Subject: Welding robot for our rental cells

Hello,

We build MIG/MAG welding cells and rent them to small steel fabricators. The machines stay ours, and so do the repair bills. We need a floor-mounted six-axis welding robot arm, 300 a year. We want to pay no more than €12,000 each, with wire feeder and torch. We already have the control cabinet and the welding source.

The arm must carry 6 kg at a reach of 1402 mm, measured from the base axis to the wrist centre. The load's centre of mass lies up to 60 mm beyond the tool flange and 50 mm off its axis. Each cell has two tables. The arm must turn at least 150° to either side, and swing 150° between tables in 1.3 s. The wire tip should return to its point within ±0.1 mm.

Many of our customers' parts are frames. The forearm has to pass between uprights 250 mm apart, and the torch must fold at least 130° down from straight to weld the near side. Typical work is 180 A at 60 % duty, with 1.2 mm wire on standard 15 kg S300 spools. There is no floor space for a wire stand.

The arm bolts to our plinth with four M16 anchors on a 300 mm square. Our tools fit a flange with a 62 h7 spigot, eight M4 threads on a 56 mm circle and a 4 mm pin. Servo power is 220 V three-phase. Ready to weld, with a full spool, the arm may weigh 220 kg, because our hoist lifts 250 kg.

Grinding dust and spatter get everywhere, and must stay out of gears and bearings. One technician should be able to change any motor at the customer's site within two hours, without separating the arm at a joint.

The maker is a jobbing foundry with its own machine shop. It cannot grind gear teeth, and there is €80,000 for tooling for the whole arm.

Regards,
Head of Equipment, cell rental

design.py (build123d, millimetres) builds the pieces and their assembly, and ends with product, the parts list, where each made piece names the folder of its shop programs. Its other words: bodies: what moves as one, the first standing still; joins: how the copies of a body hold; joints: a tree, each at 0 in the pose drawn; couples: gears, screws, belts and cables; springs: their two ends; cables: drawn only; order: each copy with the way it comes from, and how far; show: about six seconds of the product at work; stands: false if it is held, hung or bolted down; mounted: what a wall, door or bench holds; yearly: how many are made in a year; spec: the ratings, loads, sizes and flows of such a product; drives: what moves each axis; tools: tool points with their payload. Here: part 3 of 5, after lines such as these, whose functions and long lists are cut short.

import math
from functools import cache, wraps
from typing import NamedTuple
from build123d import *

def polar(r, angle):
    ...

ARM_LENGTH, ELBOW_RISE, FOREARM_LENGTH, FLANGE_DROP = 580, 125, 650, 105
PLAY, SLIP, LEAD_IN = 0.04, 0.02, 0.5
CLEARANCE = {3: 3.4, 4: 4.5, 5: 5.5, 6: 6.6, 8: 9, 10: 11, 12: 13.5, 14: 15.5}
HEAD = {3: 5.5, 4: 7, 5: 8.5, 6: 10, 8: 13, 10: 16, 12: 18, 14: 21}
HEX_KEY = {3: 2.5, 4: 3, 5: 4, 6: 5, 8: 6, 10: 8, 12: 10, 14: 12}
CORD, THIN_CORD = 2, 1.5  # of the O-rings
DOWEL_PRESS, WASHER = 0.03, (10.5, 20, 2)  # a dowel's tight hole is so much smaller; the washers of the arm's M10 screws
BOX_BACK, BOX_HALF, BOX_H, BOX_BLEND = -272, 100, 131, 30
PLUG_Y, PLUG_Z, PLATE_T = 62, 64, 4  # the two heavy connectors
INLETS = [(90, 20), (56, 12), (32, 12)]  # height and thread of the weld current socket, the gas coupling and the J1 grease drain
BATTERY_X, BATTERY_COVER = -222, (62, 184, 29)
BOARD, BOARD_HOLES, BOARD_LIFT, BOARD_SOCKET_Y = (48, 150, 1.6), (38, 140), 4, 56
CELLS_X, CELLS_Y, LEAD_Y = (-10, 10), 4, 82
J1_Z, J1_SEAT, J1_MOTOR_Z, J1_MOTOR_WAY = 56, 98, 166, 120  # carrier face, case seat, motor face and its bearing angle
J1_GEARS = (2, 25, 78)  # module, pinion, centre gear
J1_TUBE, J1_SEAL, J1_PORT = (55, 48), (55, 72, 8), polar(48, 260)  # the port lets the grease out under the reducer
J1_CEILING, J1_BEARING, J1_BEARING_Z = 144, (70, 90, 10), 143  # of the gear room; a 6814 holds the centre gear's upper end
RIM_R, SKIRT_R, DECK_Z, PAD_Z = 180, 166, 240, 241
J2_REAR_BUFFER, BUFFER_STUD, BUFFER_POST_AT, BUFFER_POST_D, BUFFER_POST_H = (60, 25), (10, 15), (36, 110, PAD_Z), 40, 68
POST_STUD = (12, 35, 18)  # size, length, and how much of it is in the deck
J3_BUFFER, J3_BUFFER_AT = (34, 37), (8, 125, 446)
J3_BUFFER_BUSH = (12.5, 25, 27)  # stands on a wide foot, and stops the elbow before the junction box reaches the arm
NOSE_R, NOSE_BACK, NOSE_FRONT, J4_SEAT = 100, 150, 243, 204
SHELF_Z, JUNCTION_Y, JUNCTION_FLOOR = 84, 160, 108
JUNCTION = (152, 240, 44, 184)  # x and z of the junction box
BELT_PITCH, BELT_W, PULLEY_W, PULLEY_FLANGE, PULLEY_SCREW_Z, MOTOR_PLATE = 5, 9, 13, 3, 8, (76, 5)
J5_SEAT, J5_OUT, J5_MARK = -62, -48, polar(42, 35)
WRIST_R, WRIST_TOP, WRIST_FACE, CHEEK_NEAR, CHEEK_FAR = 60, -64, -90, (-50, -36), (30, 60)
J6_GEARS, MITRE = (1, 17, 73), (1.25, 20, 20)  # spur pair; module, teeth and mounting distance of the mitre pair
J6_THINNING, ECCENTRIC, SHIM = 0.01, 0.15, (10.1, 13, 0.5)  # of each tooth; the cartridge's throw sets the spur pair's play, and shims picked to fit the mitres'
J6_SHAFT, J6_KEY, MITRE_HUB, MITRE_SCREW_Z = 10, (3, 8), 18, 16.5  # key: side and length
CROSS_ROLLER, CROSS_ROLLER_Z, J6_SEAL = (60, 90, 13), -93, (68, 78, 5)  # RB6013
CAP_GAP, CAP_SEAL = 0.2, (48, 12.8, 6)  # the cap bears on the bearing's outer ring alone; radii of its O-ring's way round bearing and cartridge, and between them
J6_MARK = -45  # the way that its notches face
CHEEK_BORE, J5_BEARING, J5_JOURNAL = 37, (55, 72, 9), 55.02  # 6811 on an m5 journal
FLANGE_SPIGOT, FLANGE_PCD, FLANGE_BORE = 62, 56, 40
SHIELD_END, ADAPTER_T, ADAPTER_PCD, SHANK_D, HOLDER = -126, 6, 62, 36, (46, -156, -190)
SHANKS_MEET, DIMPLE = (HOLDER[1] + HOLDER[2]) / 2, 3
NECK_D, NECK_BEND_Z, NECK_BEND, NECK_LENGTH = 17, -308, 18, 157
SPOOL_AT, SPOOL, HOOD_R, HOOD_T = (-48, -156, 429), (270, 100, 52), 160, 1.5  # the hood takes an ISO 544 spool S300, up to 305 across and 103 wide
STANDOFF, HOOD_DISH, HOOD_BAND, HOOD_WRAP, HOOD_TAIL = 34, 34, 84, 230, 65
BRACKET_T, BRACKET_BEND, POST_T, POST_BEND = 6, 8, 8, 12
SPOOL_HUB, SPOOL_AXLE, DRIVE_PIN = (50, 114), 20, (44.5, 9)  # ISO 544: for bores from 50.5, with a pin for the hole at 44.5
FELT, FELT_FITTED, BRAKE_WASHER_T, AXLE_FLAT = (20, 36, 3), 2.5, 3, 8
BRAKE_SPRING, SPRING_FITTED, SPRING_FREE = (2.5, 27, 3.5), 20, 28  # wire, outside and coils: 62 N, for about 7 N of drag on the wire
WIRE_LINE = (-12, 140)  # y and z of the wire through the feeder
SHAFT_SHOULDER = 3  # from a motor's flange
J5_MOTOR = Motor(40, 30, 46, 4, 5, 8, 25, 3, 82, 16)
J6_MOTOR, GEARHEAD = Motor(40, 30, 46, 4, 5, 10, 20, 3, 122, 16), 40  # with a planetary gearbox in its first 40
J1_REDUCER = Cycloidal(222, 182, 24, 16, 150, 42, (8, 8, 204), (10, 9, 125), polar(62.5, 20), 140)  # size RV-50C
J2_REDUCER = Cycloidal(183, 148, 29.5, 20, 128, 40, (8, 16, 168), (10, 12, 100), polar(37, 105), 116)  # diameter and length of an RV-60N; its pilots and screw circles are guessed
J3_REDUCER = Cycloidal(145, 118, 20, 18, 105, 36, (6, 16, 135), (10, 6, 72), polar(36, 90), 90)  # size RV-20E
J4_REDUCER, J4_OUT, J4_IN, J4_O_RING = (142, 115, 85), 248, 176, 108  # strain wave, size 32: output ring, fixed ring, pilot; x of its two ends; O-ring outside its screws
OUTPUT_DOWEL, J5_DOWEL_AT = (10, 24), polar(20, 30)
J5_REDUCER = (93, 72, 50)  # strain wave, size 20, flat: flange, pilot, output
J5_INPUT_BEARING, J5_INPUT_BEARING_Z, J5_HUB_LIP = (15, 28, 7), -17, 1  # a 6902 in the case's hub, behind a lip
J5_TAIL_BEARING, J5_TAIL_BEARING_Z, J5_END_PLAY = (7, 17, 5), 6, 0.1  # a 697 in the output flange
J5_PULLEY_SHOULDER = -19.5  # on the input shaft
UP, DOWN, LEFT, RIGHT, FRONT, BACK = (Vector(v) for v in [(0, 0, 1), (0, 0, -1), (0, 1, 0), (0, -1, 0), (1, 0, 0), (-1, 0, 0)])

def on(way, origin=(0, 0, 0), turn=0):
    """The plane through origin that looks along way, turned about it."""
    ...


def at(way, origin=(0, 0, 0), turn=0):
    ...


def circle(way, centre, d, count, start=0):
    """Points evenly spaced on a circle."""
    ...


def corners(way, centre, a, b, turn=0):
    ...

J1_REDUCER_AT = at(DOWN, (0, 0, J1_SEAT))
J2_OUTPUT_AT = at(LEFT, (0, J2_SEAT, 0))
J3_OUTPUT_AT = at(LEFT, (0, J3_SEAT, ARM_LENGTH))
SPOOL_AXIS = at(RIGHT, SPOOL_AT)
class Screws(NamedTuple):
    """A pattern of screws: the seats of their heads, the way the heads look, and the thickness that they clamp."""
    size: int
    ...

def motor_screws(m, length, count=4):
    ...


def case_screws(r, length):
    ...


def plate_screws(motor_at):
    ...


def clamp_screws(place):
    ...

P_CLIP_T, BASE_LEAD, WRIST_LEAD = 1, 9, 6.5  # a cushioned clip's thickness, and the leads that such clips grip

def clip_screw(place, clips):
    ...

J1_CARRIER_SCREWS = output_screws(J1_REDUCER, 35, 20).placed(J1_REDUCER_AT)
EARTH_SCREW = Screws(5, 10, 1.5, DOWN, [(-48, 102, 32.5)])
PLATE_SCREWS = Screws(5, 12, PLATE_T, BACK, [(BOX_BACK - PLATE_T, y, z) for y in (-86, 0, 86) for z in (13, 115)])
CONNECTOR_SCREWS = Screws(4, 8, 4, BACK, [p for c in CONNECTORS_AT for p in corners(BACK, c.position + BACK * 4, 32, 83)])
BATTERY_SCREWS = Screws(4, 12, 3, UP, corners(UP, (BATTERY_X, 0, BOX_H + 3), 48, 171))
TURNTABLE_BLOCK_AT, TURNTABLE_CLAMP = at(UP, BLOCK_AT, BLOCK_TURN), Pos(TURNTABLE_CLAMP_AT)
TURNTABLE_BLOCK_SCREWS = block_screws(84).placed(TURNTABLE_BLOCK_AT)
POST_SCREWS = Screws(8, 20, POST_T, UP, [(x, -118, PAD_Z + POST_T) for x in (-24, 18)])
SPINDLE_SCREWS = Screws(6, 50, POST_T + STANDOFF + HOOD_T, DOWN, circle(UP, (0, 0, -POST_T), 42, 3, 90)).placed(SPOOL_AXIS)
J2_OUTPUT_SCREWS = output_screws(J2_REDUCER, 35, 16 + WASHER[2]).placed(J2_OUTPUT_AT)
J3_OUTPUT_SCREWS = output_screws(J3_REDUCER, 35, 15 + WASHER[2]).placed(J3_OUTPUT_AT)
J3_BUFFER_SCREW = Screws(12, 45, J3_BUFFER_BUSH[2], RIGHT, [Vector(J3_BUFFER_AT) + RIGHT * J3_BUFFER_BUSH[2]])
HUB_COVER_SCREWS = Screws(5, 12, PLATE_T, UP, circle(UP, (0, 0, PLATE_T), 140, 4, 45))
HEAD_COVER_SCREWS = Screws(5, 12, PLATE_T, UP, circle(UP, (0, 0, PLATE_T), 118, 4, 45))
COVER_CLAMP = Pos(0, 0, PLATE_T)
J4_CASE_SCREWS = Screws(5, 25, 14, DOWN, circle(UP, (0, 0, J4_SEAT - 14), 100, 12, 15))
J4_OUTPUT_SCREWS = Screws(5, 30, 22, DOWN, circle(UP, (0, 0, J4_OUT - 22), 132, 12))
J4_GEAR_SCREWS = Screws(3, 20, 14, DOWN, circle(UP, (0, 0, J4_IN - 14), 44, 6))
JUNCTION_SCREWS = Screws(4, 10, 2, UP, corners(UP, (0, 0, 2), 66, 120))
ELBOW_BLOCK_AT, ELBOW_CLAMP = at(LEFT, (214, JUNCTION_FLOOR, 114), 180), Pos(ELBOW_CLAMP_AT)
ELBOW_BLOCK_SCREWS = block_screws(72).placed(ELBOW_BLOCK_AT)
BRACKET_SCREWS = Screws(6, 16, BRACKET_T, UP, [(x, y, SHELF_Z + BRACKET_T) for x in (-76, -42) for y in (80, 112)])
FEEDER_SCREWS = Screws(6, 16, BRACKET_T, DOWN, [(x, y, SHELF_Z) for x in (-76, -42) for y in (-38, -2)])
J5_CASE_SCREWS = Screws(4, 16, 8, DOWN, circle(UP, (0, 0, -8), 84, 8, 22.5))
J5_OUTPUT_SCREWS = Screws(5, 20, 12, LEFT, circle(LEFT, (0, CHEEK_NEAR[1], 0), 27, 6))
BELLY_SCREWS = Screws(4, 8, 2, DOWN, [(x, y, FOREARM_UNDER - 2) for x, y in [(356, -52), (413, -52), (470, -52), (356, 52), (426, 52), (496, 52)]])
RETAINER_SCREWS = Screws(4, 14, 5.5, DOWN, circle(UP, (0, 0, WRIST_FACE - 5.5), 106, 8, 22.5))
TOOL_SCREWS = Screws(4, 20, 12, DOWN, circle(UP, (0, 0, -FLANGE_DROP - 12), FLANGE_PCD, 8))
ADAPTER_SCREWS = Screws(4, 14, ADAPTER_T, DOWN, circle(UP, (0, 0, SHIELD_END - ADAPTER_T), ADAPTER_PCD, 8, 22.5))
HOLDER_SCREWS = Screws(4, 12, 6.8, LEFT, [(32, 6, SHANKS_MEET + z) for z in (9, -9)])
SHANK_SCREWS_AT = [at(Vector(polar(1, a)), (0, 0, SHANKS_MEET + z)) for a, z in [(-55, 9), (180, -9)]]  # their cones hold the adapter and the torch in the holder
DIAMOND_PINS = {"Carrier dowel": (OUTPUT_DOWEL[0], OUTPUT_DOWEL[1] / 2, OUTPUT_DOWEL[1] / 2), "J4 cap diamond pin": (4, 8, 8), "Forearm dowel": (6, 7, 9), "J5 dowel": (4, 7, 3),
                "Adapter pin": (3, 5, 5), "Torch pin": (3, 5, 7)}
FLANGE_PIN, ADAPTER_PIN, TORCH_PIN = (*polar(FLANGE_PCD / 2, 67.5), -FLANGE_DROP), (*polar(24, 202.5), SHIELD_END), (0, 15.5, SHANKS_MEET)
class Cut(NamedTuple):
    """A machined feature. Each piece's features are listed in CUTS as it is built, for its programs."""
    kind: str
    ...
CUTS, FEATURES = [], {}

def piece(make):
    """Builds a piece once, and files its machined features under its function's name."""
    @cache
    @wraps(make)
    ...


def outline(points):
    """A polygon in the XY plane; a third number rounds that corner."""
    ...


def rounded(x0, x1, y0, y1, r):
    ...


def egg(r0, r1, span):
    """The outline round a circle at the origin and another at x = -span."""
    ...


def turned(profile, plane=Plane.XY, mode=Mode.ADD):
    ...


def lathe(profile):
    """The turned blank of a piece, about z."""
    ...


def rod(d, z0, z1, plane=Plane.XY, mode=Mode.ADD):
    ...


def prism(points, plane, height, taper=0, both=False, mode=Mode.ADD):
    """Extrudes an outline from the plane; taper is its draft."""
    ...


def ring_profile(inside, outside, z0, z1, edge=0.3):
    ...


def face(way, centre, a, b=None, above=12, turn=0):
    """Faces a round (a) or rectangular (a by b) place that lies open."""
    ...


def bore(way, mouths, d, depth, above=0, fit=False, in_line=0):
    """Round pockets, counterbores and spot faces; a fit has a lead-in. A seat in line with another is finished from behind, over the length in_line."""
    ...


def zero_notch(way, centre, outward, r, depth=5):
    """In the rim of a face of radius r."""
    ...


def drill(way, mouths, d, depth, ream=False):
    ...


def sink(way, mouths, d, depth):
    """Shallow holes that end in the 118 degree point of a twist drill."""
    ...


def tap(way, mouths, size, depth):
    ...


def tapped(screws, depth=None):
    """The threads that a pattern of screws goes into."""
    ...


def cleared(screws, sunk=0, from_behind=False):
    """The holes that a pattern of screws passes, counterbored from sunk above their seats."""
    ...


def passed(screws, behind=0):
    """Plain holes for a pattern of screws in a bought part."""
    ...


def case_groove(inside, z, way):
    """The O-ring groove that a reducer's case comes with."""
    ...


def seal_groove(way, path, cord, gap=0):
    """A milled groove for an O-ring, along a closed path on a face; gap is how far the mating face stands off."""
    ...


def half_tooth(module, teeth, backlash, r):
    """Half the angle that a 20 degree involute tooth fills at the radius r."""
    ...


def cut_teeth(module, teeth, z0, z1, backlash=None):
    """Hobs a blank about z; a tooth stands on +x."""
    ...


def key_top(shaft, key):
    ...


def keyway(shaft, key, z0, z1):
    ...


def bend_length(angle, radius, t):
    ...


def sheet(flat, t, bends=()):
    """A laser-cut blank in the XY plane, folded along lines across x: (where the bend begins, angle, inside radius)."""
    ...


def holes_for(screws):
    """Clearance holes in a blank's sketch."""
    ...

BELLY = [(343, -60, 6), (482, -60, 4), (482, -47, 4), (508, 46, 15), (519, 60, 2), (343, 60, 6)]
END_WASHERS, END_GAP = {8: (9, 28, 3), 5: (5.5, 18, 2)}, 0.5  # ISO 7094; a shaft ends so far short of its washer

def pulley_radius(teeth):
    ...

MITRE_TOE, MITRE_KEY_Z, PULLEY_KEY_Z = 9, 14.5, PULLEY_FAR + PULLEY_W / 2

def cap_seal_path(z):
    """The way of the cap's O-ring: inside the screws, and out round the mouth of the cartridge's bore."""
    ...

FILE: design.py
@piece
def make_j6_bearing_cap():
    """Its screws clamp the crossed roller bearing's outer ring, metal on metal."""
    outer, seal, top = CROSS_ROLLER[1] / 2, J6_SEAL[1] / 2, WRIST_FACE - CAP_GAP
    with BuildPart() as cap:
        lathe([(seal + 0.5, -100), (WRIST_R - 1, -100), (WRIST_R, -99), (WRIST_R, top - 0.3), (WRIST_R - 0.3, top), (outer + 0.5, top), (outer, top - 0.5),
               (outer, CROSS_ROLLER_Z), (seal, CROSS_ROLLER_Z), (seal, -99.5)])
        cleared(RETAINER_SCREWS, sunk=4.5)
        zero_notch(UP, (0, 0, top), Vector(polar(1, J6_MARK)), WRIST_R, 10.3)
        seal_groove(UP, cap_seal_path(top), THIN_CORD, CAP_GAP)
    return cap.part


@piece
def make_torch_mount():
    """The black disc on the tool flange: it insulates and centres the adapter, and keeps spatter from the J6 seal."""
    seat, hole = FLANGE_SPIGOT / 2, FLANGE_BORE / 2
    with BuildPart() as mount:
        lathe([(hole + 0.5, SHIELD_END), (54, SHIELD_END), (58, SHIELD_END + 4), (59.5, -110), (59.5, -102), (58.5, -101), (seat + 0.5, -101), (seat, -101.5), (seat, -FLANGE_DROP), (hole, -FLANGE_DROP), (hole, SHIELD_END + 0.5)])
        cleared(TOOL_SCREWS, sunk=-SHIELD_END - FLANGE_DROP - TOOL_SCREWS.grip)
        tapped(ADAPTER_SCREWS)
        drill(DOWN, [ADAPTER_PIN], 3, 5.5, ream=True)
        drill(UP, [FLANGE_PIN], 4, 5, ream=True)
        zero_notch(UP, (0, 0, -101), Vector(polar(1, J6_MARK)), WRIST_R)
    return mount.part


def dimple(place):
    """In a shank, for the cone of a set screw."""
    way = Plane(place).z_dir
    sink(way, [place.position + way * (SHANK_D - PLAY) / 2], DIMPLE, DIMPLE / 2)


@piece
def make_torch_adapter():
    under, pilot, shank, end = SHIELD_END - ADAPTER_T, (FLANGE_BORE - PLAY) / 2, (SHANK_D - PLAY) / 2, SHANKS_MEET + 1
    with BuildPart() as adapter:
        lathe([(13.5, end), (shank - 0.5, end), (shank, end + 0.5), (shank, HOLDER[1]), (22, HOLDER[1]), (22, under), (35.5, under), (36, under + 0.5), (36, SHIELD_END), (pilot, SHIELD_END),
               (pilot, SHIELD_END + 2.5), (pilot - 0.5, SHIELD_END + 3), (15, SHIELD_END + 3), (13, SHIELD_END + 1), (13, end + 0.5)])
        cleared(ADAPTER_SCREWS)
        drill(UP, [ADAPTER_PIN], 3 - DOWEL_PRESS, ADAPTER_T + 1.5, ream=True)
        drill(DOWN, [Vector(TORCH_PIN) + UP], 3 - DOWEL_PRESS, 5.5, ream=True)
        dimple(SHANK_SCREWS_AT[0])
    return adapter.part


@piece
def make_torch_holder():
    """A slit collar that clamps the torch's shank to the adapter's."""
    d, top, bottom = HOLDER
    with BuildPart() as holder:
        with BuildSketch(Plane.XY.offset(bottom)) as side:
            Circle(d / 2)
            add(outline([(0, -6), (37, -6, 2), (37, 6, 2), (0, 6)]))
            fillet([v for v in side.vertices() if 20 < v.X < 24 and abs(v.Y) > 1], 8.5)
        extrude(amount=top - bottom)
        CUTS.append(Cut("contour", UP, [], {"shape": side.face(), "top": top, "bottom": bottom}, []))
        bore(UP, [(0, 0, top)], SHANK_D, top - bottom + 1, fit=True)
        tap(RIGHT, [(p[0], -6, p[2]) for p in HOLDER_SCREWS.seats], 4, 6.6)
        drill(LEFT, HOLDER_SCREWS.seats, CLEARANCE[4], 5.4)
        for place in map(Plane, SHANK_SCREWS_AT):
            tap(place.z_dir, [place.origin + place.z_dir * d / 2], 5, 7)
        prism([(0, -0.8), (40, -0.8), (40, 0.8), (0, 0.8)], Plane.XY.offset(bottom), top - bottom, mode=Mode.SUBTRACT)
    return holder.part


SPOOL_Z = STANDOFF + 14  # along the spool's axis, from the post
FELTS_Z = (SPOOL_Z - 5, SPOOL_Z + 72)
SPRING_Z = FELTS_Z[1] + FELT_FITTED + BRAKE_WASHER_T
SPRING_WASHER, AXLE_END = END_WASHERS[8], SPRING_Z + SPRING_FITTED - 3  # the axle's end stops the washer before the spring is solid


@piece
def make_buffer_post():
    """Screwed onto a stud in the deck, and tightened by a bar through its cross hole"""
    r, head, top, (size, length, in_deck) = BUFFER_POST_D / 2, J2_REAR_BUFFER[0] / 2, BUFFER_POST_H, POST_STUD
    with BuildPart() as post:
        lathe([(0, 0), (r - 0.5, 0), (r, 0.5), (r, top - 18), (head, top - 8), (head, top - 0.5), (head - 0.5, top), (0, top)])
        tap(DOWN, [(0, 0, 0)], size, length - in_deck + 3)
        tap(UP, [(0, 0, top)], BUFFER_STUD[0], BUFFER_STUD[1] + 3)
        drill(FRONT, [(r, 0, 33)], 8, 2 * r + 0.5)
    return post.part


@piece
def make_spool_standoff():
    with BuildPart() as standoff:
        lathe(ring_profile(20, 56, 0, STANDOFF, 0.5))
        drill(UP, [(p.X, p.Y, STANDOFF) for p in SPINDLE_SCREWS.within(SPOOL_AXIS).seats], CLEARANCE[6], STANDOFF + 0.5)
    return standoff.part


BRAKE_SCREW = Screws(8, 20, 6, UP, [(0, 0, AXLE_END + 6)])  # sets the drag


@piece
def make_spool_spindle():
    """The hub turns on it between two felts; the flat keeps the brake washer from turning"""
    back, shoulder, r = STANDOFF + HOOD_T, FELTS_Z[0], (SPOOL_AXLE - PLAY) / 2
    with BuildPart() as spindle:
        lathe([(0, back), (27.5, back), (28, back + 0.5), (28, shoulder - 0.5), (27.5, shoulder), (r, shoulder), (r, AXLE_END - 1), (r - 1, AXLE_END), (0, AXLE_END)])
        tapped(SPINDLE_SCREWS.within(SPOOL_AXIS), shoulder - back + 2)
        tapped(BRAKE_SCREW, 19)
        face(FRONT, (AXLE_FLAT, 0, FELTS_Z[1] + 14), 24, 28)
    return spindle.part


@piece
def make_brake_spring():
    wire, outside, _ = BRAKE_SPRING
    with BuildPart() as spring:
        rod(outside, 0, SPRING_FITTED)
        rod(outside - 2 * wire, 0, SPRING_FITTED, mode=Mode.SUBTRACT)
    return spring.part


# Sheet pieces, each on z = 0

@piece
def make_connector_plate():
    place = at(BACK, (BOX_BACK, 0, PLUG_Z))
    with BuildSketch() as flat:
        RectangleRounded(2 * BOX_HALF - 10, 126, 6)
        with Locations((-PLUG_Y, 0), (PLUG_Y, 0)):
            RectangleRounded(35, 65, 2, mode=Mode.SUBTRACT)  # cut-out for a size 10B bulkhead housing
        holes_for(PLATE_SCREWS.within(place))
        for place_z, d in INLETS:
            with Locations((0, PLUG_Z - place_z)):
                Circle(d / 2 + 0.2, mode=Mode.SUBTRACT)
    with BuildPart() as plate:
        sheet(flat.face(), PLATE_T)
        tapped(CONNECTOR_SCREWS.within(place), PLATE_T + 1.5)
    return plate.part


def round_cover(d, screws):
    with BuildSketch() as flat:
        Circle(d / 2)
        holes_for(screws)
    with BuildPart() as cover:
        sheet(flat.face(), PLATE_T)
        tapped(clamp_screws(COVER_CLAMP), PLATE_T + 1.5)
    return cover.part


@piece
def make_hub_cover():
    return round_cover(156, HUB_COVER_SCREWS)


@piece
def make_head_cover():
    return round_cover(134, HEAD_COVER_SCREWS)


@piece
def make_junction_lid():
    with BuildSketch() as flat:
        RectangleRounded(JUNCTION[1] - JUNCTION[0] - 8, JUNCTION[3] - JUNCTION[2] - 6, 7)
        holes_for(JUNCTION_SCREWS)
    with BuildPart() as lid:
        sheet(flat.face(), JUNCTION_SCREWS.grip)
    return lid.part


@piece
def make_belly_plate():
    with BuildSketch() as flat:
        add(outline(BELLY))
        holes_for(BELLY_SCREWS)
    with BuildPart() as plate:
        sheet(flat.face(), BELLY_SCREWS.grip)
    return plate.part


@piece
def make_brake_washer():
    """Keyed to the spindle's flat"""
    with BuildSketch() as flat:
        Circle(FELT[1] / 2)
        with BuildSketch(mode=Mode.SUBTRACT):
            Circle(SPOOL_AXLE / 2 + 0.15)
            split(bisect_by=Plane.YZ.offset(AXLE_FLAT + 0.15), keep=Keep.BOTTOM)
    with BuildPart() as washer:
        sheet(flat.face(), BRAKE_WASHER_T)
    return washer.part


@piece
def make_motor_plate():
    """Its slots tension the belt"""
    with BuildSketch() as flat:
        Circle(MOTOR_PLATE[0] / 2)
        Circle(J5_MOTOR.pilot / 2 + 0.15, mode=Mode.SUBTRACT)
        with Locations(*[(p.X, p.Y) for p in plate_screws(Location()).seats]):
            SlotCenterToCenter(4, CLEARANCE[4], rotation=90, mode=Mode.SUBTRACT)
    with BuildPart() as plate:
        sheet(flat.face(), MOTOR_PLATE[1])
        tap(UP, [(p.X, p.Y, MOTOR_PLATE[1]) for p in motor_screws(J5_MOTOR, 0).seats], 4, MOTOR_PLATE[1] + 1.5)
    return plate.part


INSERT, PITCH_IN_TRUNK = 28, 12  # side of the rubber insert that grips the harness, and the pitch of its holes
CLAMP = (1.5, 1.5, INSERT - 0.6, INSERT - 0.6, 31)  # thickness, bend radius, clear width and height, half length


@piece
def make_harness_clamp():
    t, radius, width, height, half = CLAMP
    turn, first = bend_length(90, radius, t), -width / 2 - t - radius
    leg, top = height - t - 2 * radius, width - 2 * radius
    starts = [first, first + turn + leg, first + 2 * turn + leg + top, first + 3 * turn + 2 * leg + top]
    shift = starts[-1] + turn + first
    with BuildSketch() as flat:
        add(outline(rounded(-half, half + shift, -8, 8, 3)))
        holes_for(Screws(4, 0, 0, UP, [Vector(p) + FRONT * shift * (p.X > 0) for p in clamp_screws(Location()).seats]))
    with BuildPart() as clamp:
        sheet(flat.face(), t, [(x, angle, radius) for x, angle in zip(starts, (90, -90, -90, 90))])
    return clamp.part


POST_AT = Pos(0, SPOOL_AT[1] + POST_T + POST_BEND, PAD_Z) * Rot(0, 0, -90)


@piece
def make_spool_post():
    turn = bend_length(90, POST_BEND, POST_T)
    rise = lambda z: turn + z - PAD_Z - POST_T - POST_BEND
    x, _, z = SPOOL_AT
    with BuildSketch() as flat:
        add(outline([(-36, -40, 6), (turn + 30, -40, 20), (rise(z - 20), x - 34, 40), (rise(z + 34), x - 34, 28), (rise(z + 34), x + 36, 28), (turn + 10, 34, 20), (-36, 34, 6)]))
        holes_for(POST_SCREWS.within(POST_AT))
        holes_for(SPINDLE_SCREWS._replace(seats=[(rise(p.Z), p.X) for p in SPINDLE_SCREWS.seats]))
    with BuildPart() as post:
        sheet(flat.face(), POST_T, [(0, 90, POST_BEND)])
    return post.part


BRACKET_AT = Pos(0, -68, SHELF_Z) * Rot(0, 0, -90)


@piece
def make_feeder_bracket():
    with BuildSketch() as flat:
        add(outline(rounded(-192, 36, -88, -30, 8)))
        holes_for(BRACKET_SCREWS.within(BRACKET_AT))
        holes_for(FEEDER_SCREWS.within(BRACKET_AT))
    with BuildPart() as bracket:
        sheet(flat.face(), BRACKET_T, [(0, -90, BRACKET_BEND)])
    return bracket.part


HOOD_BAND_AT = Pos(SPOOL_AT[0], SPOOL_AT[1] - STANDOFF - HOOD_DISH - HOOD_BAND, SPOOL_AT[2] - HOOD_R)
HOOD_CORNER, HOOD_EDGE = 12, 0.2  # the edges of band and dish are broken, since hands pass them with each new spool


@piece
def make_hood_band():
    end = bend_length(HOOD_WRAP, HOOD_R - HOOD_T, HOOD_T) + 6
    with BuildPart() as band:
        sheet(outline([(-HOOD_TAIL, 0, 10), (end, 0, 4), (end, HOOD_BAND), (-HOOD_TAIL, HOOD_BAND, 10)]), HOOD_T, [(0, HOOD_WRAP, HOOD_R - HOOD_T)])
        rim = [side for side in band.faces() if side.area < side.outer_wire().length * HOOD_T / 2]
        chamfer([edge for side in rim for edge in side.edges() if edge.length > 1.1 * HOOD_T], HOOD_EDGE)
    return band.part


@piece
def make_hood_dish():
    inner = HOOD_R - HOOD_T
    with BuildPart() as dish:
        turned([(5, 0), (HOOD_R, 0, HOOD_CORNER + HOOD_T), (HOOD_R, HOOD_DISH), (inner, HOOD_DISH), (inner, HOOD_T, HOOD_CORNER), (5, HOOD_T)])
        chamfer(dish.edges().group_by(Axis.Z)[-1], HOOD_EDGE)
        drill(UP, [(p.X, p.Y, HOOD_T) for p in SPINDLE_SCREWS.within(SPOOL_AXIS).seats], CLEARANCE[6], HOOD_T + 0.5)
    return dish.part


BATTERY_AT, MOULDED_WALL = Pos(BATTERY_X, 0, BOX_H), 2.5


def cornered(inset):
    """The battery cover from above, with its corners set back for the screws."""
    a, b = BATTERY_COVER[0] / 2 - inset, BATTERY_COVER[1] / 2 - inset
    c, d = 16.5 - inset, 79 - inset
    quarter = [(a, d, 6 - inset), (c, d, 3 + inset), (c, b, 6 - inset)]
    half = [*quarter, *[(-x, y, r) for x, y, r in quarter[::-1]]]
    return [*half, *[(-x, -y, r) for x, y, r in half]]


@cache
def battery_cover_body():
    width, length, height = BATTERY_COVER
    with BuildPart() as body:
        prism(cornered(0), Plane.XY, height)
        draft(body.faces().filter_by(Axis.Z, reverse=True), Plane.XY, 1)
        fillet(body.faces().sort_by(Axis.Z)[-1].edges(), 3.5)
        prism(rounded(-width / 2 - 0.5, width / 2 + 0.5, -length / 2 - 0.5, length / 2 + 0.5, 5), Plane.XY, BATTERY_SCREWS.grip, 1)
    return body.part


@cache
def battery_cover_room():
    with BuildPart() as room:
        prism(cornered(MOULDED_WALL), Plane.XY, BATTERY_COVER[2] - MOULDED_WALL)
        draft(room.faces().filter_by(Axis.Z, reverse=True), Plane.XY, 1)
        fillet(room.faces().sort_by(Axis.Z)[-1].edges(), 1)
    return room.part


@piece
def make_battery_cover():
    with BuildPart() as cover:
        add(battery_cover_body())
        add(battery_cover_room(), mode=Mode.SUBTRACT)
        passed(BATTERY_SCREWS.within(BATTERY_AT))
    return cover.part


@piece
def make_battery_board():
    """Keeps the six absolute encoders counting while the cabinet is off"""
    with BuildPart() as board:
        with BuildSketch():
            RectangleRounded(*BOARD[:2], 2)
            with GridLocations(*BOARD_HOLES, 2, 2):
                Circle(1.6, mode=Mode.SUBTRACT)
            with Locations(*[(x + across, CELLS_Y - along) for x in CELLS_X for across, along in [(6, 2.75), (-6, 49.25)]]):
                Circle(1.32, mode=Mode.SUBTRACT)  # for the pegs of the AA holders
        extrude(amount=BOARD[2])
    return board.part


# Bought parts, modelled to their catalogue sizes

def hex_socket(size, top, depth):
    with BuildSketch(Plane.XY.offset(top)) as key:
        RegularPolygon(size / 2, 6, major_radius=False)
    extrude(key.sketch, -depth, mode=Mode.SUBTRACT)


@cache
def make_cap_screw(size, length):
    """ISO 4762"""
    r, head, tip = size / 2, HEAD[size] / 2, min(0.12 * size, 0.6)
    with BuildPart() as screw:
        turned([(0, -length), (r - tip, -length), (r, tip - length), (r, 0), (head, 0), (head, 0.9 * size), (0.9 * head, size), (0, size)])
        hex_socket(HEX_KEY[size], size, 0.55 * size)
    return screw.part


@cache
def make_set_screw(size, length):
    """ISO 4026"""
    r, tip = size / 2, min(0.12 * size, 0.6)
    with BuildPart() as screw:
        turned([(0, -length), (r - tip, -length), (r, tip - length), (r, 0), (0, 0)])
        hex_socket(size / 2, 0, 0.39 * length)
    return screw.part


@cache
def make_stud(size, length):
    """Threaded rod"""
    with BuildPart() as stud:
        turned([(0, -length), (size / 2 - 0.6, -length), (size / 2, 0.6 - length), (size / 2, 0), (0, 0)])
    return stud.part


@cache
def make_cone_screw(size, length):
    """ISO 4027; z = 0 is the apex of its cone."""
    r, flat = size / 2, 0.4
    with BuildPart() as screw:
        turned([(0, flat), (flat, flat), (r, r), (r, length + flat), (0, length + flat)])
        hex_socket(size / 2, length + flat, 2)
    return screw.part


@cache
def make_key():
    """DIN 6885 A, standing on z = 0."""
    side, length = J6_KEY
    with BuildPart() as key:
        with BuildSketch():
            SlotOverall(length - SLIP, side - SLIP)
        extrude(amount=side)
    return key.part


@cache
def make_dowel(d, length):
    """ISO 2338"""
    with BuildPart() as pin:
        turned([(0, 0), (0.4 * d, 0), (d / 2, d / 10), (d / 2, length - d / 10), (0.4 * d, length), (0, length)])
    return pin.part


@cache
def make_diamond_pin(d, shank, head):
    """Its head stands on z = 0, and bears only on two narrow lands, at +y and -y."""
    r, land = (d - SLIP) / 2, 0.15 * d
    with BuildPart() as pin:
        turned([(0, 0), (r, 0), (r, head - d / 10), (0.4 * d, head), (0, head)])
        prism([(0.35 * d, 0), (land / 2, d / 2), (-land / 2, d / 2), (-0.35 * d, 0), (-land / 2, -d / 2), (land / 2, -d / 2)], Plane.XY, head, mode=Mode.INTERSECT)
        turned([(0, -shank), (0.4 * d, -shank), (d / 2, d / 10 - shank), (d / 2, 0), (0, 0)])
    return pin.part


@cache
def make_o_ring(inside, cord=CORD):
    with BuildPart() as ring:
        Torus((inside + cord) / 2, cord / 2)
    return ring.part


@piece
def make_j6_cap_o_ring():
    """As it lies in its groove."""
    path = cap_seal_path(0)
    with BuildPart() as ring:
        with BuildSketch(Plane(path @ 0, z_dir=path % 0)):
            Circle(THIN_CORD / 2)
        sweep(path=path)
    return ring.part


@cache
def make_ring(inside, outside, width):
    """A plain ring: a spacer, a sleeve or a washer."""
    with BuildPart() as ring:
        turned(ring_profile(inside, outside, 0, width, min(0.3, width / 10)))
    return ring.part


def raceway(bore_d, outside, width, gap):
    r, ridge = (0.66 * bore_d + 0.34 * outside) / 2 + gap, 0.1 * (outside - bore_d)
    return [(r, 0), (r, 0.3 * width), (r + ridge, 0.5 * width), (r, 0.7 * width), (r, width)]


@cache
def make_inner_ring(bore_d, outside, width):
    r = bore_d / 2
    with BuildPart() as ring:
        turned([*raceway(bore_d, outside, width, 0), (r + 0.3, width), (r, width - 0.3), (r, 0.3), (r + 0.3, 0)])
    return ring.part


@cache
def make_outer_ring(bore_d, outside, width):
    r = outside / 2
    with BuildPart() as ring:
        turned([*raceway(bore_d, outside, width, 0.04), (r - 0.3, width), (r, width - 0.3), (r, 0.3), (r - 0.3, 0)])
    return ring.part


@cache
def make_oil_seal(shaft, outside, width):
    a, b = shaft / 2, outside / 2 + 0.05
    with BuildPart() as seal:
        turned([(a + 0.6, 0), (b, 0), (b, width), (b - 1.2, width), (b - 1.2, 1.4), (a + 2.2, 1.4), (a + 2.2, width - 1), (a + 0.6, width - 1), (a, width - 2)])
    return seal.part


@piece
def make_sealing_cap():
    """Closes the far cheek's bore, through which the J5 screws are driven."""
    r = CHEEK_BORE / 2 + 0.1
    with BuildPart() as cap:
        turned([(0, 0), (r - 0.4, 0), (r, 0.4), (r, 4.2), (r - 0.5, 5), (r - 1.6, 5), (r - 1.6, 1.5), (0, 1.5)])
    return cap.part


@cache
def make_buffer(d, height):
    """A polyurethane buffer on an M8 stud."""
    with BuildPart() as buffer:
        turned([(0, -12), (4, -12), (4, 0), (d / 2, 0), (d / 2, 0.6 * height, 6), (0.36 * d, height, 3), (0, height)])
    return buffer.part


@piece
def make_j2_rear_buffer():
    """A flat polyurethane pad on a stud"""
    (d, height), (size, length) = J2_REAR_BUFFER, BUFFER_STUD
    with BuildPart() as buffer:
        turned([(0, -length), (size / 2, -length), (size / 2, 0), (d / 2, 0), (d / 2, height, 2), (0, height)])
    return buffer.part

@piece
def make_j3_buffer():
    """A polyurethane roll, bonded to a steel bush; the head of its screw is sunk in it."""
    (d, height), (_, bush, length) = J3_BUFFER, J3_BUFFER_BUSH
    room = HEAD[J3_BUFFER_SCREW.size] / 2 + 1
    with BuildPart() as buffer:
        turned([(bush / 2, 0), (d / 2, 0), (d / 2, 0.7 * height, 6), (0.42 * d, height, 2), (room, height), (room, length), (bush / 2, length)])
    return buffer.part


def socket_places(m):
    """Where the power and the encoder plug sit on a motor, with their threads."""
    return (at(LEFT, (0, m.side / 2 + 4, 15 - m.body)), 18), (at(LEFT, (0, 0.34 * m.side + 2, -m.body - m.cap / 2)), 12)


def rotor_span(m):
    """The z between which a motor's magnets lie; behind them sits its brake."""
    front = -m.flange - 6 - GEARHEAD * (m is J6_MOTOR)
    return front - 0.62 * (m.body + front), front


@cache
def make_motor_case(m):
    """Frame and wound stator; the flange's face is z = 0."""
    half, corner = m.side / 2, m.pcd / math.sqrt(8) - HEAD[m.screw] / 2 - 1.2
    back, front = rotor_span(m)
    with BuildPart() as case:
        with BuildSketch():
            Rectangle(m.side, m.side)
            Circle(m.pcd / 2 + 1.25 * m.screw, mode=Mode.INTERSECT)
        extrude(amount=-m.flange)
        with BuildSketch(Plane.XY.offset(-m.flange)):
            RectangleRounded(m.side, 2 * corner, m.side / 30)
            RectangleRounded(2 * corner, m.side, m.side / 30)
        extrude(amount=m.flange - m.body)
        rod(m.pilot - PLAY, 0, m.side / 26 + 1)
        r, gap = m.shaft / 2 + 1, 0.27 * m.side + 0.5
        turned([(0, 10), (r + 0.03, 10), (r + 0.03, front + 3), (gap, front + 3), (gap, 4 - m.body), (r + 0.03, 4 - m.body), (r + 0.03, -m.body), (0, -m.body)], mode=Mode.SUBTRACT)
        if m is J6_MOTOR:
            rod(26.1, 1 - GEARHEAD, -m.flange - 2, mode=Mode.SUBTRACT)
        passed(motor_screws(m, 0))
        if m.side > 40:
            place, thread = socket_places(m)[0]
            prism(rounded(-thread, thread, -0.8 * thread, 0.8 * thread, 3), Plane(place).offset(-6), 6)
            rod(thread, 0, 9, Plane(place))
            rod(1.5 * m.shaft + 4, SHAFT_SHOULDER - 1, 10, mode=Mode.SUBTRACT)  # the recess in front of the shaft seal
    return case.part


END_THREAD_DEPTH = {5: 12.5, 6: 14, 8: 19}


@cache
def make_motor_rotor(m):
    back, front = rotor_span(m)
    r, drum, end = m.shaft / 2 + 1, 0.27 * m.side, -m.body - m.cap / 2
    nose = [(r, 2 - GEARHEAD), (3, 2 - GEARHEAD), (3, -22), (0, -22)] if m is J6_MOTOR else [(r, SHAFT_SHOULDER), (m.shaft / 2 - 0.01, SHAFT_SHOULDER), (m.shaft / 2 - 0.01, m.reach - 0.5), (m.shaft / 2 - 0.5, m.reach), (0, m.reach)]
    with BuildPart() as rotor:
        turned([(0, end), (r, end), (r, back), (drum, back), (drum, front), (r, front), *nose])
        if m is not J6_MOTOR:
            shaft_key(m.shaft, m.key, 8, m.reach - 1)
        if m.end_thread:
            rod(m.end_thread, m.reach - END_THREAD_DEPTH[m.end_thread], m.reach, mode=Mode.SUBTRACT)
    return rotor.part


def shaft_key(shaft, key, z0, z1):
    """The parallel key that comes with a shaft, drawn in one piece with it"""
    top, side = key_top(shaft, key), key / 2 - 0.01
    prism([(0, -side), (top, -side), (top, side), (0, side)], Plane.XY.offset(z0), z1 - z0)


@cache
def make_motor_brake(m):
    """Spring-applied, behind the magnets"""
    with BuildPart() as brake:
        turned(ring_profile(m.shaft + 2.4, 0.54 * m.side + 1, 4 - m.body, rotor_span(m)[0] - 3))
    return brake.part


@cache
def make_motor_encoder(m):
    r, end = 0.34 * m.side, -m.body - m.cap
    with BuildPart() as encoder:
        turned([(0, end), (r - 1, end, m.side / 20), (r, -m.body), (m.shaft / 2 + 1.5, -m.body), (m.shaft / 2 + 1.5, end + m.cap / 2 - 1), (0, end + m.cap / 2 - 1)])
        if m.side > 40:
            place, thread = socket_places(m)[1]
            rod(thread + 6, -8, 0, Plane(place))
            rod(thread, 0, 9, Plane(place))
        else:
            rod(11, 10, 20, on(FRONT, (0, 0, end + m.cap / 2)))  # the plug of its one hybrid lead
    return encoder.part


@cache
def make_gearbox_carrier():
    """The J6 motor's planet carrier and output shaft"""
    m = J6_MOTOR
    r = m.shaft / 2
    with BuildPart() as carrier:
        turned([(3.1, 4 - GEARHEAD), (13, 4 - GEARHEAD), (13, -m.flange - 2.5), (r + 1, -m.flange - 2.5), (r + 1, 3), (r - 0.01, 3), (r - 0.01, m.reach), (0, m.reach), (0, -21.5), (3.1, -21.5)])
        shaft_key(m.shaft, m.key, 6, m.reach - 1)
    return carrier.part


PLUG_LENGTH = {18: 40, 12: 28}


@cache
def make_plug(thread):
    """A keyed circular plug with its coupling nut."""
    r, length = thread / 2, PLUG_LENGTH[thread]
    with BuildPart() as plug:
        turned([(r, 0), (r + 3, 0), (r + 3, 12), (r + 1.5, 13), (r + 1.5, 0.7 * length), (0.6 * r, length), (0, length), (0, 9.5), (r, 9.5)])
    return plug.part


def cycloidal_case(r, screws):
    """Case with its ring of pins; the main bearings are its two bores."""
    hole, pins = r.output / 2 + 0.04, r.output / 2 - 6
    with BuildPart() as case:
        turned([(hole, -r.behind), (r.pilot / 2 - 1, -r.behind), ((r.pilot - PLAY) / 2, 1 - r.behind), ((r.pilot - PLAY) / 2, 0), (r.outside / 2, 0), (r.outside / 2, r.flange),
                (r.pilot / 2 - 1, r.flange), (r.pilot / 2 - 1, r.face - 5), (hole, r.face - 5), (hole, 16), (pins, 16), (pins, -6), (hole, -6)])
        passed(screws)
        case_groove(r.pilot + 2, 0, -1)
    return case.part


def cycloidal_carrier(r, screws, hole, cored=0):
    out, discs = (r.output - PLAY) / 2, r.output / 2 - 6.1
    with BuildPart() as carrier:
        turned([(hole / 2, 1 - r.behind), (out, 1 - r.behind), (out, -6.05), (discs, -6.05), (discs, 16.05), (out, 16.05), (out, r.face - 1), (out - 1, r.face), (hole / 2, r.face)])
        if cored:
            rod(cored, -r.behind, 20, mode=Mode.SUBTRACT)
        tapped(screws)
        rod(OUTPUT_DOWEL[0] - DOWEL_PRESS, r.face - OUTPUT_DOWEL[1] / 2, r.face, on(UP, (*r.dowel, 0)), Mode.SUBTRACT)
    return carrier.part


@piece
def make_j1_reducer_case():
    return cycloidal_case(J1_REDUCER, case_screws(J1_REDUCER, 0))


@piece
def make_j1_reducer_carrier():
    with BuildPart() as carrier:
        add(cycloidal_carrier(J1_REDUCER, J1_CARRIER_SCREWS.within(J1_REDUCER_AT), 58, 76.06))
        rod(84.06, 5.95, 20, mode=Mode.SUBTRACT)  # the centre gear's lower bearing
        port = on(UP, (J1_PORT[0], -J1_PORT[1], 0))
        rod(6, -J1_REDUCER.behind, J1_REDUCER.face, port, Mode.SUBTRACT)  # the grease's way past the cranks
    return carrier.part


@piece
def make_j1_centre_gear():
    module, _, teeth = J1_GEARS
    top, under = -J1_REDUCER.behind - 18, -J1_REDUCER.behind - 2
    shoulder, journal = J1_SEAT - J1_BEARING_Z, J1_BEARING[0] / 2 + 0.01
    with BuildPart() as gear:
        turned([(30, shoulder - J1_BEARING[2]), (journal - 0.5, shoulder - J1_BEARING[2]), (journal, shoulder - J1_BEARING[2] + 0.5), (journal, shoulder), (37.5, shoulder), (37.5, top),
                (module * (teeth + 2) / 2, top), (module * (teeth + 2) / 2, under), (38, under), (38, 6), (42, 6), (42, 19.95), (30, 19.95)])
        cut_teeth(module, teeth, top, under)
    return gear.part


@piece
def make_j2_reducer_case():
    return cycloidal_case(J2_REDUCER, case_screws(J2_REDUCER, 0))


@piece
def make_j2_reducer_carrier():
    return cycloidal_carrier(J2_REDUCER, J2_OUTPUT_SCREWS.within(J2_OUTPUT_AT), 20.4, 37)


@piece
def make_j3_reducer_case():
    return cycloidal_case(J3_REDUCER, case_screws(J3_REDUCER, 0))


@piece
def make_j3_reducer_carrier():
    return cycloidal_carrier(J3_REDUCER, J3_OUTPUT_SCREWS.within(J3_OUTPUT_AT), 20.4, 34)


INPUT_GRIP = 30  # of the screw through an input gear into its motor's shaft


@cache
def make_input_gear(m):
    """Comes with its reducer, bored and keyed for the motor; z counts from the motor's flange."""
    r, hole = m.shaft / 2 + 6, m.shaft / 2
    with BuildPart() as gear:
        turned([(hole, 14), (r, 14), (r, m.reach + 8), (10, m.reach + 8), (10, m.reach + INPUT_GRIP), (3.3, m.reach + INPUT_GRIP), (3.3, m.reach), (hole, m.reach)])
        keyway(m.shaft, m.key, 14, m.reach)
    return gear.part


@piece
def make_j4_circular_spline():
    """Fixed side of the hollow strain wave reducer, with the crossed roller bearing's inner ring; z along J4."""
    _, fixed, pilot = J4_REDUCER
    with BuildPart() as spline:
        turned([(26.03, J4_IN + 10), (pilot / 2 - 1, J4_IN + 10), ((pilot - PLAY) / 2, J4_IN + 11), ((pilot - PLAY) / 2, J4_SEAT), (fixed / 2, J4_SEAT), (fixed / 2, 230), (fixed / 2 + 2, 232),
                (fixed / 2 + 2, 236), (fixed / 2, 238), (42, 238), (42, 198), (26.03, 198)])
        tapped(J4_CASE_SCREWS)
        case_groove(J4_O_RING, J4_SEAT, -1)
    return spline.part


@piece
def make_j4_flexspline():
    """The hat-shaped flexspline, with the bearing's outer ring and the output cover."""
    ring, fixed, _ = J4_REDUCER
    out, race = (ring - PLAY) / 2, fixed / 2 + 0.04
    with BuildPart() as spline:
        turned([(race, J4_OUT - 22), (out, J4_OUT - 22), (out, J4_OUT), (26.03, J4_OUT), (26.03, 240), (40.8, 240), (40.8, 202), (41.8, 202), (41.8, 239), (race, 239), (race, 238.02),
                (race + 2, 236.02), (race + 2, 231.98), (race, 229.98)])
        passed(J4_OUTPUT_SCREWS)
    return spline.part


@piece
def make_j4_wave_generator():
    with BuildPart() as wave:
        turned([(18.5, J4_IN), (26 - PLAY / 2, J4_IN), (26 - PLAY / 2, 198.1), (40.7, 203), (40.7, 216), (26 - PLAY / 2, 216), (26 - PLAY / 2, 246), (18.5, 246)])
        tapped(J4_GEAR_SCREWS)
    return wave.part


@piece
def make_j5_circular_spline():
    """Case of the flat strain wave reducer; z = 0 is its seat, and the output lies toward +z."""
    flange, pilot, out = J5_REDUCER
    seat, start = J5_INPUT_BEARING[1] / 2, J5_INPUT_BEARING_Z
    lip, hub, floor = seat - 1.5, start - J5_HUB_LIP, start + J5_INPUT_BEARING[2]
    with BuildPart() as case:
        turned([(lip, hub), (28, hub), (30, -8), (flange / 2, -8), (flange / 2, 0), ((pilot - PLAY) / 2, 0), ((pilot - PLAY) / 2, 9), (pilot / 2 - 1, 10), (out / 2 + 0.03, 10), (out / 2 + 0.03, 8),
                (28, 8), (28, 3), (26, 3), (26, floor), (seat, floor), (seat, start), (lip, start)])
        passed(J5_CASE_SCREWS)
    return case.part


@piece
def make_j5_flexspline():
    out, end = (J5_REDUCER[2] - PLAY) / 2, J5_OUT - J5_SEAT
    seat, shoulder = J5_TAIL_BEARING[1] / 2, J5_TAIL_BEARING_Z + J5_TAIL_BEARING[2] + J5_END_PLAY
    with BuildPart() as spline:
        turned([(0, shoulder + 0.5), (seat - 1, shoulder + 0.5), (seat - 1, shoulder), (seat, shoulder), (seat, 1), (25, 1), (25, -8), (25.9, -8), (25.9, 3.05), (27.95, 3.05), (27.95, 7.95),
                (out, 7.95), (out, end - 0.5), (out - 0.5, end), (0, end)])
        tapped(J5_OUTPUT_SCREWS.within(Pos(0, J5_SEAT, 0) * at(LEFT)), 9.2)
        pin, _, head = DIAMOND_PINS["J5 dowel"]
        rod(pin, end - head - 0.5, end, on(UP, (*J5_DOWEL_AT, 0)), Mode.SUBTRACT)
    return spline.part


@piece
def make_j5_wave_generator():
    """With its input shaft: the pulley's seat, and a journal with a shoulder on each side of the cam"""
    r, journal, tail = J5_MOTOR.shaft / 2 - 0.01, J5_INPUT_BEARING[0] / 2, J5_TAIL_BEARING[0] / 2
    start, shoulder, end = J5_PULLEY_SHOULDER - PULLEY_W - 0.5, J5_INPUT_BEARING_Z + J5_INPUT_BEARING[2], J5_TAIL_BEARING_Z + J5_TAIL_BEARING[2]
    with BuildPart() as wave:
        turned([(0, start), (r, start), (r, J5_PULLEY_SHOULDER), (journal, J5_PULLEY_SHOULDER), (journal, shoulder), (journal + 1.5, shoulder), (journal + 1.5, -8), (24.9, -8), (24.9, -1),
                (tail + 1, -1), (tail + 1, J5_TAIL_BEARING_Z), (tail, J5_TAIL_BEARING_Z), (tail, end), (0, end)])
        shaft_key(J5_MOTOR.shaft, J5_MOTOR.key, start + 1, J5_PULLEY_SHOULDER - 0.5)
    return wave.part


@piece
def make_mitre_gear():
    """Its cone's apex is the origin"""
    module, teeth, back = MITRE
    pitch = module * teeth / 2
    virtual, hole, hub = pitch * math.sqrt(2), J6_SHAFT / 2, MITRE_HUB / 2
    on_back_cone = lambda height, w=0: Vector(pitch + height / math.sqrt(2), w, pitch - height / math.sqrt(2))
    root = on_back_cone(-1.25 * module)
    toe = MITRE_TOE / root.Z
    with BuildPart() as gear:
        turned([(hole, MITRE_TOE), (toe * root.X, MITRE_TOE), (root.X, root.Z), (root.X - 0.4, root.Z + 0.4), (hub, root.Z + 0.4), (hub, back - 0.3), (hub - 0.3, back), (hole + 0.3, back), (hole, back - 0.3)])
        radii = [virtual + k * module for k in (-1.4, -0.8, -0.55, -0.3, 0, 0.3, 0.6, 0.9)]
        rows = [polar(r, half_tooth(module, teeth * math.sqrt(2), J6_THINNING, r)) for r in radii]
        heel = [on_back_cone(x - virtual, side * w) for side in (1, -1) for x, w in rows[::side]]
        tooth = Solid.make_loft([Wire.make_polygon([p * f for p in heel]) for f in (toe + 0.01, 0.99)], ruled=True)
        with PolarLocations(0, teeth):
            add(tooth)
        keyway(J6_SHAFT, J6_KEY[0], MITRE_TOE, back)
        tap(BACK, [(-hub, 0, MITRE_SCREW_Z)], 4, hub - hole + 0.5)
    return gear.part


@cache
def make_belt(teeth, span):
    """The second pulley lies at x = -span."""
    r0, r1 = (pulley_radius(z) for z in teeth)
    with BuildPart() as belt:
        prism(egg(r0 + 1.7, r1 + 1.7, span), Plane.XY, BELT_W)
        prism(egg(r0, r1, span), Plane.XY, BELT_W, mode=Mode.SUBTRACT)
    return belt.part


@cache
def make_heavy_connector(male):
    """A size 10B bulkhead housing with its insert of pins or sockets and its two locking levers"""
    with BuildPart() as housing:
        prism(rounded(-21.5, 21.5, -46.5, 46.5, 4), Plane.XY, 4)
        prism(rounded(-21.5, 21.5, -36, 36, 4), Plane.XY.offset(4), 25)
        for end in (-1, 1):
            prism([(end * 12, 8, 3), (end * 24, 8, 3), (end * 37.5, 22, 2), (end * 37.5, 29, 2), (end * 28, 29, 2)], Plane.YZ, 28.5, both=True)
        prism(rounded(-17.5, 17.5, -32, 32, 2), Plane.XY.offset(16), 13, mode=Mode.SUBTRACT)
        prism(rounded(-17, 17, -32, 32, 2), Plane.XY.offset(-14), 14)
        if not male:
            prism(rounded(-15.5, 15.5, -30, 30, 2), Plane.XY.offset(16), 13)
        with Locations((0, 0, 16)), GridLocations(5, 8, 6, 7):
            Cylinder(0.8, 10 if male else 13, align=(Align.CENTER, Align.CENTER, Align.MIN), mode=Mode.ADD if male else Mode.SUBTRACT)
        passed(Screws(4, 0, 4, UP, corners(UP, (0, 0, 4), 32, 83)))
    return housing.part


@cache
def make_inlet(d):
    """A panel socket with a threaded neck"""
    with BuildPart() as inlet:
        turned([(0.2 * d, -20), (d / 2, -20), (d / 2, 0), (0.75 * d, 0), (0.75 * d, 6), (0.6 * d, 8), (0.6 * d, 22), (0.32 * d, 22), (0.32 * d, 0), (0.2 * d, 0)])
    return inlet.part


@piece
def make_grease_drain():
    """A bulkhead hose nipple, drawn with its screw cap on"""
    d = INLETS[2][1]
    with BuildPart() as drain:
        turned([(0.2 * d, -20), (d / 2, -20), (d / 2, 0), (0.75 * d, 0), (0.75 * d, 5), (0.6 * d, 6), (0.6 * d, 13), (0.5 * d, 14), (0, 14), (0, 10), (0.2 * d, 10)])
    return drain.part


DRAIN_ELBOW_AT, DRAIN_BARB = at(DOWN, (*J1_PORT, J1_Z - J1_CARRIER_SCREWS.grip), 180), (20, 0, 15)


@piece
def make_drain_elbow():
    """A swivel hose elbow on an M8 stud"""
    reach, _, height = DRAIN_BARB
    with BuildPart() as elbow:
        turned([(0, -8), (4, -8), (4, 0), (7, 0), (7, height + 4), (6, height + 5), (0, height + 5)])
        rod(7, 0, reach, on(FRONT, (0, 0, height)))
        rod(5, -8, height + 3, mode=Mode.SUBTRACT)
        rod(4.5, 0, reach, on(FRONT, (0, 0, height)), Mode.SUBTRACT)
    return elbow.part


@piece
def make_harness_insert():
    """A slit rubber block with a hole for each cable, and a lip on each side of the clamp; drawn shut"""
    half, middle = INSERT / 2, CLAMP[3] / 2
    with BuildPart() as insert:
        prism(rounded(-half, half, middle - half, middle + half, 1.8), Plane.XZ, 8.2, both=True)
        for side in (-1, 1):
            prism(rounded(-half - 2, half + 2, 4, middle + half + 2, 2), Plane.XZ.offset(side * 9.1), 0.9, both=True)
        for across, d in [(-1, 11), (1, 10)]:
            for up in (-1, 1):
                rod(d, -11, 11, on(LEFT, (across * PITCH_IN_TRUNK / 2, 0, middle + up * PITCH_IN_TRUNK / 2)), Mode.SUBTRACT)
    return insert.part


@cache
def make_panel_nut(d):
    with BuildPart() as nut:
        with BuildSketch():
            RegularPolygon(d / 2 + 3, 6, major_radius=False)
            Circle(d / 2, mode=Mode.SUBTRACT)
        extrude(amount=-5)
    return nut.part


@piece
def make_grommet():
    with BuildPart() as grommet:
        turned([(4, -10), (5.6, -10), (6.1, -9), (6.1, 0), (7, 0), (7, 1.5), (5, 1.5), (4, 0.5)])
    return grommet.part


@piece
def make_earth_lug():
    t = EARTH_SCREW.grip
    with BuildPart() as lug:
        rod(10, 0, t)
        prism([(-2.2, 0), (-2.2, -12), (2.2, -12), (2.2, 0)], Plane.XY, t)
        rod(4, 7, 15, on(RIGHT, (0, 0, t - 2.2)))
        rod(5.3, 0, t, mode=Mode.SUBTRACT)
    return lug.part


def clip_loop(d):
    """The middle of the cable in a P-clip."""
    return Vector(d / 2 + 8.5, 0, P_CLIP_T + d / 2)


@cache
def make_p_clip(d):
    """With its screw on the origin"""
    loop = on(LEFT, clip_loop(d))
    with BuildPart() as clip:
        prism([(-5, -6, 3), (loop.origin.X, -6), (loop.origin.X, 6), (-5, 6, 3)], Plane.XY, P_CLIP_T)
        rod(d + 2 * P_CLIP_T - 0.2, -6, 6, loop)
        rod(d, -6, 6, loop, Mode.SUBTRACT)
        passed(clip_screw(Location(), 1))
    return clip.part


# Each plug of a junction block: its place on the face, and its size. Power and signal plugs differ in size, and those of one size in their keys
BLOCK_W, BLOCK_T, BLOCK_PLUG_H = 44, 20, 18
TRUNK_POWER, TRUNK_SIGNAL, LEAD_POWER, LEAD_SIGNAL = (38, 14), (32, 12), (17, 11), (13, 9)
TURNTABLE_PLUGS = {"signal": (0, -24, TRUNK_SIGNAL), "power": (0, -6, TRUNK_POWER), "J2 power": (10, 10.5, LEAD_POWER), "J2 encoder": (-11, 10.5, LEAD_SIGNAL),
                   "J1 power": (10, 26, LEAD_POWER), "J1 encoder": (-11, 26, LEAD_SIGNAL)}
ELBOW_PLUGS = {"power": (0, 39, TRUNK_POWER), "signal": (0, 21.5, TRUNK_SIGNAL), "J6": (10, 5, LEAD_POWER), "J5": (10, -10.5, LEAD_POWER), "J4 power": (10, -26, LEAD_POWER),
               "J3 power": (10, -41.5, LEAD_POWER), "feeder": (-11, 5, LEAD_SIGNAL), "J4 encoder": (-11, -18, LEAD_SIGNAL), "J3 encoder": (-11, -38, LEAD_SIGNAL)}
TURNTABLE_FACE, ELBOW_FACE = Pos(0, 0, BLOCK_T), Pos(7 + BLOCK_T, 0, BLOCK_W / 2) * Rot(0, 90, 0)


def junction_block(place, length, plugs, screws):
    """Body and foot, with each plug standing in its socket"""
    with BuildPart() as block:
        prism(rounded(-BLOCK_W / 2, BLOCK_W / 2, -length / 2, length / 2, 2), Plane(place), -BLOCK_T)
        prism(rounded(-7, 9, -48, 48, 5), Plane.XY, 8)
        for x, y, (a, b) in plugs.values():
            prism(rounded(x - a / 2 - 1.5, x + a / 2 + 1.5, y - b / 2 - 1.5, y + b / 2 + 1.5, 2), Plane(place), 6)
            prism(rounded(x - a / 2, x + a / 2, y - b / 2, y + b / 2, 1), Plane(place), BLOCK_PLUG_H)
        passed(screws)
    return block.part


@piece
def make_turntable_block():
    return junction_block(TURNTABLE_FACE, 70, TURNTABLE_PLUGS, TURNTABLE_BLOCK_SCREWS.within(TURNTABLE_BLOCK_AT))


@piece
def make_junction_block():
    return junction_block(ELBOW_FACE, 99, ELBOW_PLUGS, ELBOW_BLOCK_SCREWS.within(ELBOW_BLOCK_AT))


FEEDER_MOTOR_AT, FEEDER_BODY = (-92, -62), (-94, 0, -54, 14, 170)


@piece
def make_wire_feeder():
    """Four-roll feeder: drive housing, worm gear and upright motor, in the elbow's frame."""
    x0, x1, y0, y1, top = FEEDER_BODY
    line, (x, y) = on(FRONT, (0, *WIRE_LINE)), FEEDER_MOTOR_AT
    with BuildPart() as feeder:
        prism(rounded(x0, x1, y0, y1, 6), Plane.XY.offset(SHELF_Z + BRACKET_T), top - SHELF_Z - BRACKET_T)
        fillet(feeder.faces().sort_by(Axis.Z)[-1].edges(), 4)
        prism(rounded(x - 24, x + 30, y - 24, y + 24, 8), Plane.XY.offset(122), 34)
        turned([(0, 156), (31.5, 156), (31.5, 164), (30.5, 165), (30.5, 282), (31.5, 283), (31.5, 295, 5), (0, 295)], on(UP, (x, y, 0)))
        rod(14, -128, x0, line)
        rod(26, x1, x1 + 16, line)
        rod(12, 0, 18, on(UP, (-30, -20, top)))  # knob of the pressure arm
        tapped(FEEDER_SCREWS)
    return feeder.part


@piece
def make_torch_body():
    """Insulated shank, collision switch and boot; in the wrist's frame."""
    top, r = SHANKS_MEET - 1, (SHANK_D - PLAY) / 2
    with BuildPart() as body:
        turned([(3, top), (r - 0.5, top), (r, top - 0.5), (r, HOLDER[2]), (20.5, HOLDER[2]), (20.5, -208, 2), (16, -213, 2), (16, -228), (3, -228)])
        drill(UP, [Vector(TORCH_PIN) + DOWN], 3 + SLIP, 5.5)
        dimple(SHANK_SCREWS_AT[1])
    return body.part


@piece
def make_neck_clamp():
    with BuildPart() as clamp:
        prism(rounded(-15, 15, -15, 15, 3), Plane.XY.offset(-254), 26)
        prism(rounded(-9, 9, -34, -10, 2), Plane.XY.offset(-254), 22)
        rod(NECK_D, -254, -228, mode=Mode.SUBTRACT)
        # the heads of the two screws that lock the neck
        for seat in (on(RIGHT, (0, -34, z)) for z in (-237.5, -248.5)):
            rod(HEAD[4], 0, 4, seat)
            prism([polar(HEX_KEY[4] / math.sqrt(3), 60 * k) for k in range(6)], seat.offset(1.5), 2.5, mode=Mode.SUBTRACT)
    return clamp.part


NECK_AT = Pos(0, 0, NECK_BEND_Z) * Rot(0, NECK_BEND, 0)  # along the neck's straight end, toward -z
NOZZLE_Z, INSULATOR_Z = 42 - NECK_LENGTH, 62 - NECK_LENGTH


@piece
def make_torch_neck():
    with BuildPart() as neck:
        with BuildLine() as path:
            FilletPolyline((0, 0, -228), (0, 0, NECK_BEND_Z), (NECK_AT * Pos(0, 0, NOZZLE_Z)).position, radius=80)
        with BuildSketch(Plane.XY.offset(-228)):
            Circle(NECK_D / 2)
            Circle(3, mode=Mode.SUBTRACT)
        sweep(path=path.wire())
    return neck.part


@piece
def make_nozzle_insulator():
    with BuildPart() as insulator:
        turned(ring_profile(NECK_D, 20, NOZZLE_Z, INSULATOR_Z))
    return insulator.part


@piece
def make_gas_nozzle():
    with BuildPart() as nozzle:
        turned([(8.5, NOZZLE_Z), (10, NOZZLE_Z), (10, 10 - NECK_LENGTH), (9, -NECK_LENGTH), (7.5, -NECK_LENGTH), (8.5, 10 - NECK_LENGTH)])
    return nozzle.part


@piece
def make_contact_tip():
    """With its gas diffuser"""
    with BuildPart() as tip:
        turned([(3, NOZZLE_Z), (6, NOZZLE_Z), (6, NOZZLE_Z - 14), (3, NOZZLE_Z - 16), (3, 4 - NECK_LENGTH), (2, 1 - NECK_LENGTH), (0.6, 1 - NECK_LENGTH), (0.6, NOZZLE_Z - 10), (3, NOZZLE_Z - 10)])
        for way in (FRONT, LEFT):
            rod(2.5, -7, 7, on(way, (0, 0, NOZZLE_Z - 6)), Mode.SUBTRACT)
    return tip.part


@piece
def make_spool():
    r, width, hole = SPOOL[0] / 2, SPOOL[1], SPOOL[2] / 2
    side = [(hole, 0), (42, 0), (44, 3), (66, 3), (68, 0), (74, 0), (76, 2), (r - 6, 2), (r - 5, 0), (r, 0), (r, 6), (70, 6)]
    with BuildPart() as spool:
        turned([*side, *[(a, width - z) for a, z in side[::-1]]])
        rod(DRIVE_PIN[1] + 1.5, 0, 15, on(UP, (DRIVE_PIN[0], 0, 0)), Mode.SUBTRACT)
    return spool.part


@piece
def make_spool_hub():
    """Turns with the spool, which its pin drives; z = 0 is the spool's seat"""
    (d, length), (pin_r, pin_d), hole, room = SPOOL_HUB, DRIVE_PIN, SPOOL_AXLE / 2 + 0.1, FELT[1] / 2 + 1
    inner, outer = FELTS_Z[0] + FELT_FITTED - SPOOL_Z, FELTS_Z[1] - SPOOL_Z
    with BuildPart() as hub:
        turned([(hole, inner), (room, inner), (room, -4), (52, -4), (52, 0), (d / 2, 0), (d / 2, length - 1.5), (d / 2 - 1.5, length), (room, length), (room, outer), (hole, outer)])
        turned([(0, 0), (pin_d / 2, 0), (pin_d / 2, 12), (pin_d / 2 - 1, 13), (0, 13)], on(UP, (pin_r, 0, 0)))
    return hub.part


RETAINER_T = 12


@piece
def make_spool_retainer():
    """The hub's hand nut."""
    hole = SPOOL_HUB[0] / 2
    with BuildPart() as nut:
        turned([(hole, 0), (40, 0), (40, 3), (36, RETAINER_T), (hole, RETAINER_T)])
        for p in circle(UP, (0, 0, 3), 84, 8):
            rod(18, 0, RETAINER_T, on(UP, p), Mode.SUBTRACT)
    return nut.part


@piece
def make_wire_coil():
    with BuildPart() as coil:
        turned([(70, 6), (124, 6), (124, SPOOL[1] - 6), (70, SPOOL[1] - 6)])
    return coil.part


def screws(frame, pattern):
    return [frame * at(pattern.way, p) * make_cap_screw(pattern.size, pattern.length) for p in pattern.seats]
